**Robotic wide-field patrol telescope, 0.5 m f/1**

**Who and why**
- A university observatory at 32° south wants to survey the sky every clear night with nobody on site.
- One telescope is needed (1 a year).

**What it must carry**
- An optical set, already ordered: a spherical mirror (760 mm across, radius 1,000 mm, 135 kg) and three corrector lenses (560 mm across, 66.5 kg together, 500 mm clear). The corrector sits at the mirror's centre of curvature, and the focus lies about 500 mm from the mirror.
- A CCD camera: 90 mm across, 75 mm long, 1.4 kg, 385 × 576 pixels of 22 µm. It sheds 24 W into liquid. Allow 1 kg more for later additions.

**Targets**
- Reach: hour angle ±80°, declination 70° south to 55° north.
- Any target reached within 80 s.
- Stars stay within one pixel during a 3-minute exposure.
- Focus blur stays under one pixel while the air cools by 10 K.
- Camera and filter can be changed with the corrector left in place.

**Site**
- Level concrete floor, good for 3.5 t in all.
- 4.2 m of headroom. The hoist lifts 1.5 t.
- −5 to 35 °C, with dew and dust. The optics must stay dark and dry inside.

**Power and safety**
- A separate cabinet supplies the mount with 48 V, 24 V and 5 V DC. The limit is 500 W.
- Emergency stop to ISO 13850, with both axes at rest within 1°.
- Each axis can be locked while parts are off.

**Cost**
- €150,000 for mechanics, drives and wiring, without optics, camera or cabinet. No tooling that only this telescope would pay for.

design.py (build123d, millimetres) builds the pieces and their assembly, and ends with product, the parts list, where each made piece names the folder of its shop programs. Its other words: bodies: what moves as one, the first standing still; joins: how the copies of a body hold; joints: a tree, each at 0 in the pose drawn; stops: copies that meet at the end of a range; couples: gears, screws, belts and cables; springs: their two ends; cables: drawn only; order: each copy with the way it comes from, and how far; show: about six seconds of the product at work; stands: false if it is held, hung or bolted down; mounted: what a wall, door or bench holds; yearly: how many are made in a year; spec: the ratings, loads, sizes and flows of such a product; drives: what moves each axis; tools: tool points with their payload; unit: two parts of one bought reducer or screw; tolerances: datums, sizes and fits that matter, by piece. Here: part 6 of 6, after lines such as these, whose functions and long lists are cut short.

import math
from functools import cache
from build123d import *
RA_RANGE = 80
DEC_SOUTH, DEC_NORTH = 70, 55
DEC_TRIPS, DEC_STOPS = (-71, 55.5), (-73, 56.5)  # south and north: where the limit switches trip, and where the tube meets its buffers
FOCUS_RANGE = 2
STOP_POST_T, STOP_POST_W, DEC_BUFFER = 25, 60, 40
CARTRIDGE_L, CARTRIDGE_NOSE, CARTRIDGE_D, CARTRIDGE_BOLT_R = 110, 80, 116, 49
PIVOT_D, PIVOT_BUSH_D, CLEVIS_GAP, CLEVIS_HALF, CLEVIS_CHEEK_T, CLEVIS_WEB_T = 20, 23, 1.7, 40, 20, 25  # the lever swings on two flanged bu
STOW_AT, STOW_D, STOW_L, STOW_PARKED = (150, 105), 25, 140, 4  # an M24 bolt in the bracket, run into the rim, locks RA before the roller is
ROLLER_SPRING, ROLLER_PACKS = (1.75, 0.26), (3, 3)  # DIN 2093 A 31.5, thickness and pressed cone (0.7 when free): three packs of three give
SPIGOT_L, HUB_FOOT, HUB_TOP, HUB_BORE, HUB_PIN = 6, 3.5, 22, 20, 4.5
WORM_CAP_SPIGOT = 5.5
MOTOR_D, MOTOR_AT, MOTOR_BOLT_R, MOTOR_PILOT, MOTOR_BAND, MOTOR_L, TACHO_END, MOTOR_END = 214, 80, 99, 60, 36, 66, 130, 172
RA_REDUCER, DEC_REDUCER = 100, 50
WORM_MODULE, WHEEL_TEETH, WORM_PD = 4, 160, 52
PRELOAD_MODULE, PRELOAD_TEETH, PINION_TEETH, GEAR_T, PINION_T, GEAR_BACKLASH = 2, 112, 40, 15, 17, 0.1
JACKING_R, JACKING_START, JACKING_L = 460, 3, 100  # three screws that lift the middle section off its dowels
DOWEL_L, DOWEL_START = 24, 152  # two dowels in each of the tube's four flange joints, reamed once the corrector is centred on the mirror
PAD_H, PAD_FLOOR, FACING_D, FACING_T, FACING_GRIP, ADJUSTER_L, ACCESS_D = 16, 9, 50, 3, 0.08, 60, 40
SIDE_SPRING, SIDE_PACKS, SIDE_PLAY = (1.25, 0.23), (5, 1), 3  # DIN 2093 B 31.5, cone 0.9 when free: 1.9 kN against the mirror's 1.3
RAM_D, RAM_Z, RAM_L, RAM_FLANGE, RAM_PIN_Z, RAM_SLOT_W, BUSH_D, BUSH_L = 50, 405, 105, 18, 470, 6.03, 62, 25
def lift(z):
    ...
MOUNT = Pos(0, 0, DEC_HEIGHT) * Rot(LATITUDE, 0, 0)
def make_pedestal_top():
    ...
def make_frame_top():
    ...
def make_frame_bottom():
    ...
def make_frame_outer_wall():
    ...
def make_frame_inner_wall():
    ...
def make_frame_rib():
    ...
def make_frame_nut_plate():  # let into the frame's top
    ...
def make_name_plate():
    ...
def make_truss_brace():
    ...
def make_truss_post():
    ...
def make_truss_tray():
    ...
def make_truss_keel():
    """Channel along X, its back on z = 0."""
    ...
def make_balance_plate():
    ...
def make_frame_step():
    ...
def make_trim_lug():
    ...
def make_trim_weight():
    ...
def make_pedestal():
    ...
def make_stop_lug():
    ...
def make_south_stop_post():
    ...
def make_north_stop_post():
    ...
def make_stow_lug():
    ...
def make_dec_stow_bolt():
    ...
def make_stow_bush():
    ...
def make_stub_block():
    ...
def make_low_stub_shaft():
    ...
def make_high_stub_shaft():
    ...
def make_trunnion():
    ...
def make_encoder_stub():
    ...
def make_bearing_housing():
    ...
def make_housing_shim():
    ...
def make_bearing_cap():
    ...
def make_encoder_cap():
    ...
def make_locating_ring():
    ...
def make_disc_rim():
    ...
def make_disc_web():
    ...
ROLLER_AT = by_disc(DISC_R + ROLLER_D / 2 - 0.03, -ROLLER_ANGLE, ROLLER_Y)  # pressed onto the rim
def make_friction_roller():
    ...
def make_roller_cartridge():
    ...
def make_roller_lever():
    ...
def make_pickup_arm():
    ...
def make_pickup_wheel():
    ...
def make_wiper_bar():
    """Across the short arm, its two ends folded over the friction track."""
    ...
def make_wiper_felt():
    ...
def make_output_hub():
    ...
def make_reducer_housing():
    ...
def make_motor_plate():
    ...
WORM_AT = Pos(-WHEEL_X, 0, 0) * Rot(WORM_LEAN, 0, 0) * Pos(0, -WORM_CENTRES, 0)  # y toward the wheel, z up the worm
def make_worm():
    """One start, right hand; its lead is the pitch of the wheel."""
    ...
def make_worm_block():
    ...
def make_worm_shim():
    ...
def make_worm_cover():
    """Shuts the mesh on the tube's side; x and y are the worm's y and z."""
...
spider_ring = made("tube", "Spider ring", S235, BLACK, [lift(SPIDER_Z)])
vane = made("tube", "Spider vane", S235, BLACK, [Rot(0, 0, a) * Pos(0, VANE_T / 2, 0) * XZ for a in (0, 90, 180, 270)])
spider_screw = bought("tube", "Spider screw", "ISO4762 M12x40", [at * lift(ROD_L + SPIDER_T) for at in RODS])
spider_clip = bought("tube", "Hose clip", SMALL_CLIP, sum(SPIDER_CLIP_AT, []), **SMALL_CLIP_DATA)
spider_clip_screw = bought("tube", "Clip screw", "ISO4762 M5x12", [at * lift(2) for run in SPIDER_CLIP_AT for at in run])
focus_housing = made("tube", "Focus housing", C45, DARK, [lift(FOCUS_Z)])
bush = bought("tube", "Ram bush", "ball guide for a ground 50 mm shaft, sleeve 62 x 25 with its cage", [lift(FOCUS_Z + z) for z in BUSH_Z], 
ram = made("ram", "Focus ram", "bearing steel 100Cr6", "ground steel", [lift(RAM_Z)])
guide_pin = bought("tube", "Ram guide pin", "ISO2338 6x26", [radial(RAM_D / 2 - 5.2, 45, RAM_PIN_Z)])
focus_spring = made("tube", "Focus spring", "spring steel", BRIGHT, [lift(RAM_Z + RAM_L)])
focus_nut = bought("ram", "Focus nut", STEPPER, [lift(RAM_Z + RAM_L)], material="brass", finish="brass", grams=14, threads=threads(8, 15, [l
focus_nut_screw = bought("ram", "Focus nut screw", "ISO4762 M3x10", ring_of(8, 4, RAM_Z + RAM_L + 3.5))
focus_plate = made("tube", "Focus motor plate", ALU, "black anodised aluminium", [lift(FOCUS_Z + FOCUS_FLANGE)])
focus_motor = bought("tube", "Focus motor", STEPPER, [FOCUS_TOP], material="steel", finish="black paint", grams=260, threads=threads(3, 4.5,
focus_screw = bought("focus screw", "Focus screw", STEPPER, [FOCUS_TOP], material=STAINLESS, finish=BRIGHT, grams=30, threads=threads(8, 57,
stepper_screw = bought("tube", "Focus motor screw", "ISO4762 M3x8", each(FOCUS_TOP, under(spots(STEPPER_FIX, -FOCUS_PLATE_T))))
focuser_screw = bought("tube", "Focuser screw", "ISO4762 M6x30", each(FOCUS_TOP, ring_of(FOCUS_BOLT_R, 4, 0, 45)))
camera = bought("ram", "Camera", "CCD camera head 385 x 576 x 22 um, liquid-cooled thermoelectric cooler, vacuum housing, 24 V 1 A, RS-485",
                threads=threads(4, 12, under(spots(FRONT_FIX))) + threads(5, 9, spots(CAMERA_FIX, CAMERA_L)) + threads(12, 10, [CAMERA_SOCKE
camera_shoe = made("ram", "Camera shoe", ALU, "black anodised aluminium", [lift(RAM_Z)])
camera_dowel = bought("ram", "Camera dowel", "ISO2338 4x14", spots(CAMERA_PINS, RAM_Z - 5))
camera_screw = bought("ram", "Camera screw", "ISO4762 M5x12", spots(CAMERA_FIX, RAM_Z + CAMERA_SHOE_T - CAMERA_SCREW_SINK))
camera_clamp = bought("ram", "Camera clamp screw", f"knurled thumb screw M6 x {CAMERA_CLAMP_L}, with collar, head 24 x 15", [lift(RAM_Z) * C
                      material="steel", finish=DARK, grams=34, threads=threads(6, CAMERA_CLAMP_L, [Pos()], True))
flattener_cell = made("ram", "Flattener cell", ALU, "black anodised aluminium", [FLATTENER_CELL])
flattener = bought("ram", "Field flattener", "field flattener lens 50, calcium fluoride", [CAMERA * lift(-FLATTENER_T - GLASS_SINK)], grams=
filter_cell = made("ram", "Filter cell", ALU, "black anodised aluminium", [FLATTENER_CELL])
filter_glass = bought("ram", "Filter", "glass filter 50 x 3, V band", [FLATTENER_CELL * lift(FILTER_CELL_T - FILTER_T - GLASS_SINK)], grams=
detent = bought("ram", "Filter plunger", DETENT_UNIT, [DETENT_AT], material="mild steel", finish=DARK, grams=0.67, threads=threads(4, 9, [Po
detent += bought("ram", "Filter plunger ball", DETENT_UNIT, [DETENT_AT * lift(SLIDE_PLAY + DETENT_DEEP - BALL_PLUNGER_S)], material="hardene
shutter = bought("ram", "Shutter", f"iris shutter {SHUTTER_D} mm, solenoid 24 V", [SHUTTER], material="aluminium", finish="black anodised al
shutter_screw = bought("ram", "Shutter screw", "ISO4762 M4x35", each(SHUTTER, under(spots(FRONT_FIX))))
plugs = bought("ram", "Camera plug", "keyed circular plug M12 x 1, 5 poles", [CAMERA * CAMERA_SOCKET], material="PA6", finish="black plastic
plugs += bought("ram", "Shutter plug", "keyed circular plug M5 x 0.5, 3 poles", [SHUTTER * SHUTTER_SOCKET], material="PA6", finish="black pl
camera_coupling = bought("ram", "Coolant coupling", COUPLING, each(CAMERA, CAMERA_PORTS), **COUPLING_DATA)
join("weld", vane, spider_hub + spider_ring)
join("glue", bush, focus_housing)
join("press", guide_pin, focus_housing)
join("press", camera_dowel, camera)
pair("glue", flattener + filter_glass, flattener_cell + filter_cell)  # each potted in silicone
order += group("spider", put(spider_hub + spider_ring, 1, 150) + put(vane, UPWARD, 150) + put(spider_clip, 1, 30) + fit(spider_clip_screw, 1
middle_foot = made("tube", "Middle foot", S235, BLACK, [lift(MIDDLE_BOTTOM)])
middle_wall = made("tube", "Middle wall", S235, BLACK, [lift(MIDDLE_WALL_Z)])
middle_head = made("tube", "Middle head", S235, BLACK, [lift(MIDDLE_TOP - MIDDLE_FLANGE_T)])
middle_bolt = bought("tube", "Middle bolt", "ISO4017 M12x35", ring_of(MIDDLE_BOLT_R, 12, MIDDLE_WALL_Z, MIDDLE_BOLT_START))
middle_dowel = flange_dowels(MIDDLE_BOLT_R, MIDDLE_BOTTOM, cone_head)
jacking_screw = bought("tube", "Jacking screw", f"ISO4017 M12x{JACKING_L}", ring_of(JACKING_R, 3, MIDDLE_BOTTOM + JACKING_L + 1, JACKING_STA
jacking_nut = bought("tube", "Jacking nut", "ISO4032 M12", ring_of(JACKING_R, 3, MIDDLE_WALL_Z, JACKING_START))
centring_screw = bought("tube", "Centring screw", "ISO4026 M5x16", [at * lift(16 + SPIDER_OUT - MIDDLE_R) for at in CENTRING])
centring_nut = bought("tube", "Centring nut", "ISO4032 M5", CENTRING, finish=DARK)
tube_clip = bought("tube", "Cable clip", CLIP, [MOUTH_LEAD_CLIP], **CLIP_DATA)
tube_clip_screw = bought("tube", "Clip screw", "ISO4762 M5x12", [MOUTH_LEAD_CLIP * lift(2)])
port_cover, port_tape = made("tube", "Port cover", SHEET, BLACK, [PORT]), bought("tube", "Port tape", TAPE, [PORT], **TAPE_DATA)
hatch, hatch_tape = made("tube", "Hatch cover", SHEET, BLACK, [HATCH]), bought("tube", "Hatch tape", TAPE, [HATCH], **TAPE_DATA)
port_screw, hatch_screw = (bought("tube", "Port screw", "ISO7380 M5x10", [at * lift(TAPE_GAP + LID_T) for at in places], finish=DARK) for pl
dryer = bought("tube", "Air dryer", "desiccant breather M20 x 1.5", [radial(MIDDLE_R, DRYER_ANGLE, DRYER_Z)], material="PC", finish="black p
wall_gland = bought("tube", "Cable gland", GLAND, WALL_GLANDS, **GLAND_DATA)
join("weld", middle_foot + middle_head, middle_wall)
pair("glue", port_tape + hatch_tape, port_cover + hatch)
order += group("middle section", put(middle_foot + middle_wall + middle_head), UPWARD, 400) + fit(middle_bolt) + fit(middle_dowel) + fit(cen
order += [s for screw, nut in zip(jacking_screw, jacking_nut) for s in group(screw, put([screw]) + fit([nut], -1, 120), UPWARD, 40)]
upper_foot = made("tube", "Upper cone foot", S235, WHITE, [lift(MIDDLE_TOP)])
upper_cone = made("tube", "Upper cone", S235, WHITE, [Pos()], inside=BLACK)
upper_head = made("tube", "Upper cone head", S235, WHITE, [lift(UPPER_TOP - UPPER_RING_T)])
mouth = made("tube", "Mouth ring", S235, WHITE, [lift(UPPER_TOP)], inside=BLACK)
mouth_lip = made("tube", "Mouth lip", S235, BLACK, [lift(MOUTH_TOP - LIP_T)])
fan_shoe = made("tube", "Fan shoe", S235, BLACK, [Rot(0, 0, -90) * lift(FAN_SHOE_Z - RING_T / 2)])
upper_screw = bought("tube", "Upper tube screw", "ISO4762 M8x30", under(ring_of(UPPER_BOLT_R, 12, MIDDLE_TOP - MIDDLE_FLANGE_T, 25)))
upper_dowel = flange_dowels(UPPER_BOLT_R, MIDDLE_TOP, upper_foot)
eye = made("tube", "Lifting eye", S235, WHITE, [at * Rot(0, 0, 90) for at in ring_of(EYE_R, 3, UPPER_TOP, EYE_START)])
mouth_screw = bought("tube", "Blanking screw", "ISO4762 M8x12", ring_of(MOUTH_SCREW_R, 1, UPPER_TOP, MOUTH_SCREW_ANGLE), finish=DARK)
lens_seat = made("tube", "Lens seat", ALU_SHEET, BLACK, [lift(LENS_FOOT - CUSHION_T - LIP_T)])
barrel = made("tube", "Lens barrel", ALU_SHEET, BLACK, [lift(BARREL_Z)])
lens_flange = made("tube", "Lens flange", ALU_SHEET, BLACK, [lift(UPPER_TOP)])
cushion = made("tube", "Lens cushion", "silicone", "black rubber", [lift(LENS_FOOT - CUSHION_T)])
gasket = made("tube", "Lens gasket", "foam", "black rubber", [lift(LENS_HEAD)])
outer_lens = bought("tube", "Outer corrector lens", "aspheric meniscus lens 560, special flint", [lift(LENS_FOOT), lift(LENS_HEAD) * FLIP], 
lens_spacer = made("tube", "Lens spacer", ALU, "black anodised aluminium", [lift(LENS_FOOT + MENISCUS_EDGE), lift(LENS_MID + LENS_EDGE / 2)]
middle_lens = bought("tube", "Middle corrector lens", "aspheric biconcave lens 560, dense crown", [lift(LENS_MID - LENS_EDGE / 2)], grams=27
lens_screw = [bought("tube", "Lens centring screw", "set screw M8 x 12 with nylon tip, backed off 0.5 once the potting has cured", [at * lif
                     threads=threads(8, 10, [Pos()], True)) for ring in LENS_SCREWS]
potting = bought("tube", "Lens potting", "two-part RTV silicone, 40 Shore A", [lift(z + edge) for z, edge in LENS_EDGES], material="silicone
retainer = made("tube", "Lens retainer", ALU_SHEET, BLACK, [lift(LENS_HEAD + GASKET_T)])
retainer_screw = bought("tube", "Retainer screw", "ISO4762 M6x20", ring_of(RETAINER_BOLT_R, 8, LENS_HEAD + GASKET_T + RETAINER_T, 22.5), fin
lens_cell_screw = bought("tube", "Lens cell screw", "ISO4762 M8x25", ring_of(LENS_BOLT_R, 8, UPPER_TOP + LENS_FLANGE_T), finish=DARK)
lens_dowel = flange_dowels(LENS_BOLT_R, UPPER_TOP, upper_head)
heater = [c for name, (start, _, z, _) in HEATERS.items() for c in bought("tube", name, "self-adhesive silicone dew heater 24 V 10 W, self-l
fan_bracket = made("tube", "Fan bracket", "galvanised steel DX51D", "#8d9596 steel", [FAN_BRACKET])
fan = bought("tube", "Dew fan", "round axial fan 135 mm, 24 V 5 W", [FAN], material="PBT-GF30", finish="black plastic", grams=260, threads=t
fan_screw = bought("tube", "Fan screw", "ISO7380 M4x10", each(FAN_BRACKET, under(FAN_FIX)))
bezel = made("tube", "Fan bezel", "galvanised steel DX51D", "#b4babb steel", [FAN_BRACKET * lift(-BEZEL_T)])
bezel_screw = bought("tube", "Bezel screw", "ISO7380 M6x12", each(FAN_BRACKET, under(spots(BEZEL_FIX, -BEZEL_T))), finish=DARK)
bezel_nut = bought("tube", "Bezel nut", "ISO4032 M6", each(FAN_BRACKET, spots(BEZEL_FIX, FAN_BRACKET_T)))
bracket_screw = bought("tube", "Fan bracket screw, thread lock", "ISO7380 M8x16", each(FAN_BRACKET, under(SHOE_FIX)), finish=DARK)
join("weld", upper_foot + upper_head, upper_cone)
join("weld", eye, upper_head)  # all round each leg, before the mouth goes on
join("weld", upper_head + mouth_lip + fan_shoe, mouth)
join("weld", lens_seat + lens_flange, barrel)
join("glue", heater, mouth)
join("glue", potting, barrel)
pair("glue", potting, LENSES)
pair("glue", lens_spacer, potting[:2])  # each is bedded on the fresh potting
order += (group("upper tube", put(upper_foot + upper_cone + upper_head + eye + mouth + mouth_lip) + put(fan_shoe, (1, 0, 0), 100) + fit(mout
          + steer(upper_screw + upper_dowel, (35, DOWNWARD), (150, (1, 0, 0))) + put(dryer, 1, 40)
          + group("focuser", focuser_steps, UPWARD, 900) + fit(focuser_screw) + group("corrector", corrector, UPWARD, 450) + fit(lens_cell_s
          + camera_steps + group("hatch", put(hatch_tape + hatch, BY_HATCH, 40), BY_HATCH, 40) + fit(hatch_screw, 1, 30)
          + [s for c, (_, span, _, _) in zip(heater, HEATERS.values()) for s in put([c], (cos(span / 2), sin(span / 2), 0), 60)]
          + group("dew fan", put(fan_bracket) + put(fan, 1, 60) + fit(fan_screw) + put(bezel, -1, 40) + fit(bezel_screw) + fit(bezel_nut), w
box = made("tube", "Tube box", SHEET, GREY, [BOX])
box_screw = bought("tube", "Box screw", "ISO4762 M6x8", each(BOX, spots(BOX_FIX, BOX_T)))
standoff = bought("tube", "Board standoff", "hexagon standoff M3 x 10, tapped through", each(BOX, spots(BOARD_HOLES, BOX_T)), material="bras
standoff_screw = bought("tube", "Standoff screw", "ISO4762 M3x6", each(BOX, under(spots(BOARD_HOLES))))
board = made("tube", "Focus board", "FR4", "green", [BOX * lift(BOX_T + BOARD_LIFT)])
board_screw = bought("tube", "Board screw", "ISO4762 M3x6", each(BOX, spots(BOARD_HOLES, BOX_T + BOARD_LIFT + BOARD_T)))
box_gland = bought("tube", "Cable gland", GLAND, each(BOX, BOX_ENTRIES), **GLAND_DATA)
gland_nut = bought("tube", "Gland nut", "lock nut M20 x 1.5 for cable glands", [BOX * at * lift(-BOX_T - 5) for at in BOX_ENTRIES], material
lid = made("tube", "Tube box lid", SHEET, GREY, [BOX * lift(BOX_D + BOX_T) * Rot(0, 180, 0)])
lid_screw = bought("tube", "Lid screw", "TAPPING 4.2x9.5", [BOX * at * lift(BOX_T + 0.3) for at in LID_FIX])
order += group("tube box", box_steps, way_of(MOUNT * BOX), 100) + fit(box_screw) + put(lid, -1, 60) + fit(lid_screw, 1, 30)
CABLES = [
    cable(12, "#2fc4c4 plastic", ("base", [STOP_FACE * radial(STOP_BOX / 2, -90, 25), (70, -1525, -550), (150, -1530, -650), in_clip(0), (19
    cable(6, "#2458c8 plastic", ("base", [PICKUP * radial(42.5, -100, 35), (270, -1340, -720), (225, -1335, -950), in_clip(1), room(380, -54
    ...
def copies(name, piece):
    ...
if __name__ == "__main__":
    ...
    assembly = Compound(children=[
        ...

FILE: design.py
        *copies("Switch nut", make_switch_nut()),  # Switch nut
        *copies("Wiper bar", make_wiper_bar()),  # Wiper bar
        *copies("Wiper felt", make_wiper_felt()),  # Wiper felt
        *copies("Wiper screw", make_cap_screw(6, 16)),  # Wiper screw
        *copies("Frame top", make_frame_top()),  # Frame top
        *copies("Frame nut plate", make_frame_nut_plate()),  # Frame nut plate
        *copies("Frame rib", make_frame_rib()),  # Frame rib
        *copies("Frame inner wall", make_frame_inner_wall()),  # Frame inner wall
        *copies("Frame outer wall", make_frame_outer_wall()),  # Frame outer wall
        *copies("Frame bottom", make_frame_bottom()),  # Frame bottom
        *copies("Truss brace", make_truss_brace()),  # Truss brace
        *copies("Truss post", make_truss_post()),  # Truss post
        *copies("Truss tray", make_truss_tray()),  # Truss tray
        *copies("Truss keel", make_truss_keel()),  # Truss keel
        *copies("Frame step", make_frame_step()),  # Frame step
        *copies("Trim lug", make_trim_lug()),  # Trim lug
        *copies("Stop lug", make_stop_lug()),  # Stop lug
        *copies("South stop post", make_south_stop_post()),  # South stop post
        *copies("North stop post", make_north_stop_post()),  # North stop post
        *copies("Stow lug", make_stow_lug()),  # Stow lug
        *copies("Pedestal", make_pedestal()),  # Pedestal
        *copies("Pedestal top", make_pedestal_top()),  # Pedestal top
        *copies("Worm bracket", make_worm_bracket()),  # Worm bracket
        *copies("Worm gusset", make_worm_gusset()),  # Worm gusset
        *copies("Worm cheek", make_worm_cheek()),  # Worm cheek
        *copies("Balance plate", make_balance_plate()),  # Balance plate
        *copies("Balance screw", make_cap_screw(10, 35)),  # Balance screw
        *copies("Trim rod", make_rod(20, 280)),  # Trim rod
        *copies("Trim nut", make_nut(20)),  # Trim nut
        *copies("Trim weight", make_trim_weight()),  # Trim weight
        *copies("Frame grommet", make_frame_grommet()),  # Frame grommet
        *copies("Bundle clip", make_bundle_clip()),  # Bundle clip
        *copies("Hose clip", make_hose_clip()),  # Hose clip
        *copies("Terminal block", make_terminal_block()),  # Terminal block
        *copies("Terminal block screw", make_cap_screw(4, 16)),  # Terminal block screw
        *copies("Spare trim rod", make_rod(20, 170)),  # Spare trim rod
        *copies("Name plate", make_name_plate()),  # Name plate
        *copies("Dec buffer", make_rubber_buffer(DEC_BUFFER, DEC_BUFFER, 8, 23)),  # Dec buffer
        *copies("Dec stow bolt", make_dec_stow_bolt()),  # Dec stow bolt
        *copies("Dec stow nut", make_nut(20)),  # Dec stow nut
        *copies("Stub block", make_stub_block()),  # Stub block
        *copies("Stub block screw", make_cap_screw(16, 50)),  # Stub block screw
        *copies("Stub block dowel", make_dowel(10, 40)),  # Stub block dowel
        *copies("High stub shaft", make_high_stub_shaft()),  # High stub shaft
        *copies("Low stub shaft", make_low_stub_shaft()),  # Low stub shaft
        *copies("Stub pin", make_dowel(16, 100)),  # Stub pin
        *copies("Disc rim", make_disc_rim()),  # Disc rim
        *copies("Disc web", make_disc_web()),  # Disc web
        *copies("Disc dowel", make_dowel(10, 36)),  # Disc dowel
        *copies("Rim screw", make_button_screw(8, 25)),  # Rim screw
        *copies("Disc hub screw", make_cap_screw(12, 35)),  # Disc hub screw
        *copies("Housing shim", make_housing_shim()),  # Housing shim
        *copies("Bearing housing", make_bearing_housing()),  # Bearing housing
        *copies("Main seal", make_main_seal()),  # Main seal
        *copies("Grease nipple", make_grease_nipple()),  # Grease nipple
        *copies("Locating ring", make_locating_ring()),  # Locating ring
        *copies("Main bearing outer ring", make_main_bearing_outer_ring()),  # Main bearing outer ring
        *copies("Main bearing inner ring", make_main_bearing_inner_ring()),  # Main bearing inner ring
        *copies("Lock nut", make_lock_nut()),  # Lock nut
        *copies("Encoder cap", make_encoder_cap()),  # Encoder cap
        *copies("Relief valve", make_relief_valve()),  # Relief valve
        *copies("Stub seal", make_stub_seal()),  # Stub seal
        *copies("Cap screw", make_cap_screw(8, 30)),  # Cap screw
        *copies("Housing dowel", make_dowel(10, 40)),  # Housing dowel
        *copies("Housing screw", make_cap_screw(12, 50)),  # Housing screw
        *copies("Encoder stub", make_encoder_stub()),  # Encoder stub
        *copies("Axis encoder body", make_axis_encoder_body()),  # Axis encoder body
        *copies("Axis encoder hub", make_axis_encoder_hub()),  # Axis encoder hub
        *copies("Encoder screw", make_cap_screw(5, 16)),  # Encoder screw
        *copies("Encoder set screw", make_set_screw(5, 16)),  # Encoder set screw
        *copies("Bearing cap", make_bearing_cap()),  # Bearing cap
        *copies("Roller cartridge", make_roller_cartridge()),  # Roller cartridge
        *copies("Roller lever", make_roller_lever()),  # Roller lever
        *copies("Cartridge screw", make_cap_screw(8, 70)),  # Cartridge screw
        *copies("Friction roller", make_friction_roller()),  # Friction roller
        *copies("Taper bearing outer ring", make_taper_bearing_outer_ring()),  # Taper bearing outer ring
        *copies("Taper bearing inner ring", make_taper_bearing_inner_ring()),  # Taper bearing inner ring
        *copies("Roller preload washer", make_washer(30.1, 42, SPIGOT_L - HUB_FOOT)),  # Roller preload washer
        *copies("Drive seal", make_drive_seal()),  # Drive seal
        *copies("Output hub", make_output_hub()),  # Output hub
        *copies("Hub pin", make_dowel(6, 36)),  # Hub pin
        *copies("RA flexspline", make_flexspline()),  # RA flexspline
        *copies("Flexspline screw", make_cap_screw(5, 10)),  # Flexspline screw
        *copies("Reducer housing", make_reducer_housing()),  # Reducer housing
        *copies("RA circular spline", make_circular_spline()),  # RA circular spline
        *copies("Spline screw", make_cap_screw(3, 16)),  # Spline screw
        *copies("Motor plate", make_motor_plate()),  # Motor plate
        *copies("Reducer screw", make_cap_screw(6, 80)),  # Reducer screw
        *copies("Motor magnet ring", make_motor_magnet_ring()),  # Motor magnet ring
        *copies("Motor end shield", make_motor_end_shield()),  # Motor end shield
        *copies("Tachometer", make_tachometer()),  # Tachometer
        *copies("Motor brake", make_motor_brake()),  # Motor brake
        *copies("Motor armature", make_motor_armature()),  # Motor armature
        *copies("RA wave generator", make_wave_generator()),  # RA wave generator
        *copies("Wave generator set screw", make_set_screw(3, 6)),  # Wave generator set screw
        *copies("Motor screw", make_cap_screw(6, 80)),  # Motor screw
        *copies("Pivot bush", make_pivot_bush()),  # Pivot bush
        *copies("Lever pivot pin", make_dowel(PIVOT_D, 100)),  # Lever pivot pin
        *copies("Disc spring", make_disc_spring(*ROLLER_SPRING)),  # Disc spring
        *copies("RA stow bolt", make_hexagon_bolt(24, STOW_L)),  # RA stow bolt
        *copies("RA stow nut", make_nut(24)),  # RA stow nut
        *copies("Spring seat washer", make_washer(17, 30, 3)),  # Spring seat washer
        *copies("Roller load screw", make_cap_screw(16, 120)),  # Roller load screw
        *copies("Pickup arm", make_pickup_arm()),  # Pickup arm
        *copies("Rim encoder body", make_rim_encoder_body()),  # Rim encoder body
        *copies("Rim encoder shaft", make_rim_encoder_shaft()),  # Rim encoder shaft
        *copies("Rim encoder screw", make_cap_screw(4, 16)),  # Rim encoder screw
        *copies("Pickup wheel", make_pickup_wheel()),  # Pickup wheel
        *copies("Pickup tyre", make_pickup_tyre()),  # Pickup tyre
        *copies("Pickup set screw", make_set_screw(5, 10)),  # Pickup set screw
        *copies("Pickup screw", make_cap_screw(8, 20)),  # Pickup screw
        *copies("Pickup washer", make_washer(8.4, 16, 1.6)),  # Pickup washer
        *copies("Lower cone foot", make_lower_cone_foot()),  # Lower cone foot
        *copies("Lower cone", make_lower_cone()),  # Lower cone
        *copies("Lower cone head", make_lower_cone_head()),  # Lower cone head
        *copies("Trunnion cheek", make_trunnion_cheek()),  # Trunnion cheek
        *copies("Trunnion lid", make_trunnion_lid()),  # Trunnion lid
        *copies("Trunnion plate", make_trunnion_plate()),  # Trunnion plate
        *copies("Low box saddle", make_low_box_saddle()),  # Low box saddle
        *copies("High box saddle", make_high_box_saddle()),  # High box saddle
        *copies("Trunnion", make_trunnion()),  # Trunnion
        *copies("Preload gear", make_preload_gear()),  # Preload gear
        *copies("Wheel centre", make_wheel_centre()),  # Wheel centre
        *copies("Worm wheel", make_worm_wheel()),  # Worm wheel
        *copies("Stow bush", make_stow_bush()),  # Stow bush
        *copies("Wheel dowel", make_dowel(10, 36)),  # Wheel dowel
        *copies("Wheel screw", make_button_screw(8, 40)),  # Wheel screw
        *copies("Trunnion dowel", make_dowel(10, 40)),  # Trunnion dowel
        *copies("Trunnion screw", make_cap_screw(12, 45)),  # Trunnion screw
        *copies("Limit flag", make_limit_flag()),  # Limit flag
        *copies("Switch flag screw", make_cap_screw(5, 16)),  # Switch flag screw
        *copies("Case neck", make_case_neck()),  # Case neck
        *copies("Preload case", make_preload_case()),  # Preload case
        *copies("Case plug", make_case_plug()),  # Case plug
        *copies("Case screw", make_cap_screw(8, 75)),  # Case screw
        *copies("Torque motor body", make_torque_motor_body()),  # Torque motor body
        *copies("Torque motor shaft", make_torque_motor_shaft()),  # Torque motor shaft
        *copies("Preload pinion", make_preload_pinion()),  # Preload pinion
        *copies("Pinion set screw", make_set_screw(6, 10)),  # Pinion set screw
        *copies("Torque motor screw", make_cap_screw(5, 60)),  # Torque motor screw
        *copies("Cell plate", make_cell_plate()),  # Cell plate
        *copies("Cell wall", make_cell_wall()),  # Cell wall
        *copies("Cell flange", make_cell_flange()),  # Cell flange
        *copies("Mirror post", make_mirror_post()),  # Mirror post
        *copies("Cover pillar", make_cover_pillar()),  # Cover pillar
        *copies("Spacing rod", make_spacing_rod()),  # Spacing rod
        *copies("Tilt screw", make_tilt_screw()),  # Tilt screw
        *copies("Tilt nut", make_thin_nut(24)),  # Tilt nut
        *copies("Post screw", make_cap_screw(12, 80)),  # Post screw
        *copies("Mirror pad", make_mirror_pad()),  # Mirror pad
        *copies("Pad facing", make_pad_facing()),  # Pad facing
        *copies("Side screw", make_set_screw(16, ADJUSTER_L)),  # Side screw
        *copies("Side nut", make_nut(16)),  # Side nut
        *copies("Side spring", make_disc_spring(*SIDE_SPRING)),  # Side spring
        *copies("Collimating screw", make_set_screw(16, 60)),  # Collimating screw
        *copies("Collimating nut", make_nut(16)),  # Collimating nut
        *copies("Lever fork", make_lever_fork()),  # Lever fork
        *copies("Lever fork screw", make_cap_screw(8, 30)),  # Lever fork screw
        *copies("Mirror lever", make_mirror_lever()),  # Mirror lever
        *copies("Lever pin", make_dowel(10, 40)),  # Lever pin
        *copies("Lever weight", make_lever_weight()),  # Lever weight
        *copies("Weight screw", make_cap_screw(10, 45)),  # Weight screw
        *copies("Mirror plunger", make_mirror_plunger()),  # Mirror plunger
        *copies("Mirror", make_mirror()),  # Mirror
        *copies("Mirror clip", make_mirror_clip()),  # Mirror clip
        *copies("Clip pad", make_clip_pad()),  # Clip pad
        *copies("Mirror clip screw, thread lock", make_cap_screw(8, 25)),  # Mirror clip screw, thread lock
        *copies("Flange dowel", make_dowel(10, DOWEL_L)),  # Flange dowel
        *copies("Cell screw", make_cap_screw(12, 30)),  # Cell screw
        *copies("Cover skirt", make_cover_skirt()),  # Cover skirt
        *copies("Seam tape", make_seam_tape()),  # Seam tape
        *copies("Skirt tape", make_skirt_tape()),  # Skirt tape
        *copies("Cover floor", make_cover_floor()),  # Cover floor
        *copies("Cover step", make_cover_step()),  # Cover step
        *copies("Cover ledge", make_cover_ledge()),  # Cover ledge
        *copies("Cover rim", make_cover_rim()),  # Cover rim
        *copies("Tube balance disc", make_tube_balance_disc()),  # Tube balance disc
        *copies("Dish screw", make_hexagon_bolt(16, 30)),  # Dish screw
        *copies("Tube trim stud", make_hexagon_bolt(16, 120)),  # Tube trim stud
        *copies("Tube trim nut", make_nut(16)),  # Tube trim nut
        *copies("Tube trim plate", make_tube_trim_plate()),  # Tube trim plate
        *copies("Access plug", make_access_plug()),  # Access plug
        *copies("Cover screw", make_button_screw(6, 16)),  # Cover screw
        *copies("Worm block", make_worm_block()),  # Worm block
        *copies("Worm shim", make_worm_shim()),  # Worm shim
        *copies("Worm cover", make_worm_cover()),  # Worm cover
        *copies("Worm cover screw", make_button_screw(5, 10)),  # Worm cover screw
        *copies("Worm block dowel", make_dowel(6, 24)),  # Worm block dowel
        *copies("Worm block screw", make_cap_screw(8, 25)),  # Worm block screw
        *copies("Worm", make_worm()),  # Worm
        *copies("Worm felt", make_worm_felt()),  # Worm felt
        *copies("Worm preload shim", make_washer(50, 61.9, SPIGOT_L - WORM_CAP_SPIGOT)),  # Worm preload shim
        *copies("Worm cap", make_worm_cap()),  # Worm cap
        *copies("Worm cap screw", make_cap_screw(6, 20)),  # Worm cap screw
        *copies("Dec flexspline", make_flexspline()),  # Dec flexspline
        *copies("Dec circular spline", make_circular_spline()),  # Dec circular spline
        *copies("Dec wave generator", make_wave_generator()),  # Dec wave generator
        *copies("Guard side", make_guard_side()),  # Guard side
        *copies("Guard band", make_guard_band()),  # Guard band
        *copies("Guard lip", make_guard_lip()),  # Guard lip
        *copies("Guard screw", make_cap_screw(8, 16)),  # Guard screw
        *copies("Spider hub", make_spider_hub()),  # Spider hub
        *copies("Spider ring", make_spider_ring()),  # Spider ring
        *copies("Spider vane", make_spider_vane()),  # Spider vane
        *copies("Spider screw", make_cap_screw(12, 40)),  # Spider screw
        *copies("Focus housing", make_focus_housing()),  # Focus housing
        *copies("Ram bush", make_ram_guide()),  # Ram bush
        *copies("Focus ram", make_focus_ram()),  # Focus ram
        *copies("Ram guide pin", make_dowel(6, 26)),  # Ram guide pin
        *copies("Focus spring", make_focus_spring()),  # Focus spring
        *copies("Focus nut", make_focus_nut()),  # Focus nut
        *copies("Focus nut screw", make_cap_screw(3, 10)),  # Focus nut screw
        *copies("Focus motor plate", make_focus_motor_plate()),  # Focus motor plate
        *copies("Focus motor", make_focus_motor()),  # Focus motor
        *copies("Focus screw", make_focus_screw()),  # Focus screw
        *copies("Focus motor screw", make_cap_screw(3, 8)),  # Focus motor screw
        *copies("Focuser screw", make_cap_screw(6, 30)),  # Focuser screw
        *copies("Camera", make_camera()),  # Camera
        *copies("Camera shoe", make_camera_shoe()),  # Camera shoe
        *copies("Camera dowel", make_dowel(4, 14)),  # Camera dowel
        *copies("Camera screw", make_cap_screw(5, 12)),  # Camera screw
        *copies("Camera clamp screw", make_camera_clamp_screw()),  # Camera clamp screw
        *copies("Flattener cell", make_flattener_cell()),  # Flattener cell
        *copies("Field flattener", make_field_flattener()),  # Field flattener
        *copies("Filter cell", make_filter_cell()),  # Filter cell
        *copies("Filter", make_filter()),  # Filter
        *copies("Filter plunger", make_ball_plunger_body()),  # Filter plunger
        *copies("Filter plunger ball", make_ball_plunger_ball()),  # Filter plunger ball
        *copies("Shutter", make_shutter()),  # Shutter
        *copies("Shutter screw", make_cap_screw(4, 35)),  # Shutter screw
        *copies("Camera plug", make_camera_plug()),  # Camera plug
        *copies("Shutter plug", make_shutter_plug()),  # Shutter plug
        *copies("Middle foot", make_middle_foot()),  # Middle foot
        *copies("Middle wall", make_middle_wall()),  # Middle wall
        *copies("Middle head", make_middle_head()),  # Middle head
        *copies("Middle bolt", make_hexagon_bolt(12, 35)),  # Middle bolt
        *copies("Jacking screw", make_hexagon_bolt(12, JACKING_L)),  # Jacking screw
        *copies("Jacking nut", make_nut(12)),  # Jacking nut
        *copies("Centring screw", make_set_screw(5, 16)),  # Centring screw
        *copies("Centring nut", make_nut(5)),  # Centring nut
        *copies("Port cover", make_port_cover()),  # Port cover
        *copies("Port tape", make_port_tape()),  # Port tape
        *copies("Port screw", make_button_screw(5, 10)),  # Port screw
        *copies("Hatch cover", make_hatch_cover()),  # Hatch cover
        *copies("Hatch tape", make_hatch_tape()),  # Hatch tape
        *copies("Air dryer", make_air_dryer()),  # Air dryer
        *copies("Cable gland", make_cable_gland()),  # Cable gland
        *copies("Upper cone foot", make_upper_cone_foot()),  # Upper cone foot
        *copies("Upper cone", make_upper_cone()),  # Upper cone
        *copies("Upper cone head", make_upper_cone_head()),  # Upper cone head
        *copies("Mouth ring", make_mouth_ring()),  # Mouth ring
        *copies("Mouth lip", make_mouth_lip()),  # Mouth lip
        *copies("Fan shoe", make_fan_shoe()),  # Fan shoe
        *copies("Upper tube screw", make_cap_screw(8, 30)),  # Upper tube screw
        *copies("Lifting eye", make_lifting_eye()),  # Lifting eye
        *copies("Blanking screw", make_cap_screw(8, 12)),  # Blanking screw
        *copies("Lens seat", make_lens_seat()),  # Lens seat
        *copies("Lens barrel", make_lens_barrel()),  # Lens barrel
        *copies("Lens flange", make_lens_flange()),  # Lens flange
        *copies("Lens cushion", make_lens_cushion()),  # Lens cushion
        *copies("Lens gasket", make_lens_gasket()),  # Lens gasket
        *copies("Outer corrector lens", make_outer_corrector_lens()),  # Outer corrector lens
        *copies("Lens spacer", make_lens_spacer()),  # Lens spacer
        *copies("Middle corrector lens", make_middle_corrector_lens()),  # Middle corrector lens
        *copies("Lens centring screw", make_lens_screw()),  # Lens centring screw
        *copies("Lens potting", make_lens_potting()),  # Lens potting
        *copies("Lens retainer", make_lens_retainer()),  # Lens retainer
        *copies("Retainer screw", make_cap_screw(6, 20)),  # Retainer screw
        *copies("Lens cell screw", make_cap_screw(8, 25)),  # Lens cell screw
        *copies("Wide heater mat", make_wide_heater_mat()),  # Wide heater mat
        *copies("Low heater mat", make_low_heater_mat()),  # Low heater mat
        *copies("Narrow heater mat", make_narrow_heater_mat()),  # Narrow heater mat
        *copies("Fan bracket", make_fan_bracket()),  # Fan bracket
        *copies("Dew fan", make_dew_fan()),  # Dew fan
        *copies("Fan screw", make_button_screw(4, 10)),  # Fan screw
        *copies("Fan bezel", make_fan_bezel()),  # Fan bezel
        *copies("Bezel screw", make_button_screw(6, 12)),  # Bezel screw
        *copies("Bezel nut", make_nut(6)),  # Bezel nut
        *copies("Fan bracket screw, thread lock", make_button_screw(8, 16)),  # Fan bracket screw, thread lock
        *copies("Tube box", make_tube_box()),  # Tube box
        *copies("Box screw", make_cap_screw(6, 8)),  # Box screw
        *copies("Board standoff", make_board_standoff()),  # Board standoff
        *copies("Standoff screw", make_cap_screw(3, 6)),  # Standoff screw
        *copies("Focus board", make_focus_board()),  # Focus board
        *copies("Board screw", make_cap_screw(3, 6)),  # Board screw
        *copies("Gland nut", make_gland_nut()),  # Gland nut
        *copies("Tube box lid", make_tube_box_lid()),  # Tube box lid
        *copies("Lid screw", make_tapping_screw(4.2, 9.5)),  # Lid screw
    ])


def hinge(name, on, moves, at, **more):
    return {"name": name, "type": "hinge", "on": on, "moves": moves, "at": list((MOUNT * at).position), "axis": way_of(MOUNT * at), **more}


product = {
    "name": "Automated Patrol Telescope, a robotic 0.5 m f/1 Baker-Nunn telescope on an equatorial yoke",
    "yearly": 1,
    "pieces": PIECES,
    "bodies": BODIES,
    "joins": JOINS,
    "joints": [
        hinge("ra", "base", "frame", HIGH, range=[-RA_RANGE, RA_RANGE]),
        hinge("dec", "frame", "tube", TRUNNIONS[0], range=[-DEC_SOUTH, DEC_NORTH]),
        {**hinge("focus", "tube", "ram", lift(RAM_PIN_Z), range=[-FOCUS_RANGE, FOCUS_RANGE]), "type": "slide"},
        hinge("roller", "base", "roller", ROLLER_AT),
        hinge("ra rotor", "base", "ra rotor", ROLLER_AT * lift(CARTRIDGE_L + MOTOR_AT)),
        hinge("pickup", "base", "pickup", PICKUP),
        hinge("worm", "frame", "worm", WORM_AT),
        hinge("dec rotor", "frame", "dec rotor", BLOCKS[0] * lift(MOTOR_AT)),
        hinge("pinion", "frame", "pinion", TORQUE),
        hinge("focus screw", "tube", "focus screw", FOCUS_TOP),
    ],
    "stops": [{"joint": "focus", "at": s * FOCUS_RANGE, "between": ram + guide_pin} for s in (-1, 1)] + [{"joint": "dec", "at": at, "between": upper_head + [c]} for at, c in zip(DEC_STOPS, dec_buffer)],
    "springs": [{"copy": focus_spring[0], "from": ["ram", list((MOUNT * lift(RAM_Z + RAM_L)).position)], "to": ["tube", list((MOUNT * lift(RAM_Z + RAM_L + FOCUS_SPRING_L)).position)]}],
    "couples": [
        {"follows": "roller", "drive": "ra", "friction": True, "between": roller + rim},
        {"follows": "ra rotor", "drive": "roller", "ratio": -RA_REDUCER, "between": RA_GEAR, "unit": True},
        {"follows": "pickup", "drive": "ra", "friction": True, "between": tyre + web},
        {"follows": "worm", "drive": "dec", "ratio": WHEEL_TEETH, "between": worm + wheel},
        {"follows": "dec rotor", "drive": "worm", "ratio": -DEC_REDUCER, "between": DEC_GEAR, "unit": True},
        {"follows": "pinion", "drive": "dec", "ratio": -PRELOAD_TEETH / PINION_TEETH, "between": pinion + preload_gear},
        {"follows": "focus screw", "drive": "focus", "ratio": -180, "between": focus_screw + focus_nut, "unit": True},
    ],
    # RA: 2000 to 1, held by the amplifier's current limit under what its roller grips: 6 kN on a radius of 0.5 m, dry steel on steel, friction 0.1 to 0.14, 300 to 420 N m.
    # Dec: 8000 to 1, 0.28 of it through reducer and worm; the amplifier's current limit holds it to what the bronze teeth bear.
    "drives": [
        {"joint": "ra", "by": RA_BY, "rated": 220, "peak": 300, "speed": 2.3},
        {"joint": "dec", "by": DEC_BY, "rated": 300, "peak": 600, "speed": 2.3},
        {"joint": "focus", "by": focus_motor + focus_screw, "rated": 120, "peak": 150, "speed": 0.1},
    ],
    "tools": [{"on": camera[0], "at": list((MOUNT * CAMERA * lift(10)).position), "payload_kg": 1}],
    "cables": CABLES,
    "order": order,
    "show": [
        {"move": {"ra": -55, "dec": 30}, "seconds": 1.5},
        {"move": {"focus": 1.5}, "seconds": 0.4},
        {"move": {"ra": -45}, "seconds": 0.8, "steady": True},
        {"move": {"ra": 45, "dec": -55}, "seconds": 2},
        {"move": {"focus": -1.5}, "seconds": 0.4},
        {"move": {"ra": 55}, "seconds": 0.8, "steady": True},
        {"move": {"ra": 0, "dec": 0, "focus": 0}, "seconds": 1.5},
    ],
    "tolerances": {"together": [["Disc rim", "Disc web"], ["Low stub shaft", "Disc web"], ["Wheel centre", "Worm wheel"], ["Trunnion", "Trunnion plate"], ["Trunnion", "Wheel centre"], ["Trunnion", "Preload gear"],
                                ["Bearing housing", "Arm pad"], ["Bearing housing", "Pedestal top"], ["Worm block", "Worm bracket"], ["Stub block", "Low stub shaft"], ["Stub block", "High stub shaft"],
                                ["Output hub", "Friction roller"], ["Output hub", "Worm"], ["Stub block", "Frame nut plate"], ["Drive bracket", "Clevis cheek"],
                                ["Cell flange", "Lower cone foot"], ["Middle foot", "Lower cone head"], ["Middle head", "Upper cone foot"], ["Lens flange", "Upper cone head"]]},
    "stands": False,
    "mounted": jack_pad,
    "spec": {"grams": 3000000, "volts": 48, "watts": 390, "hot": {c: 30 for c in heater}},
}
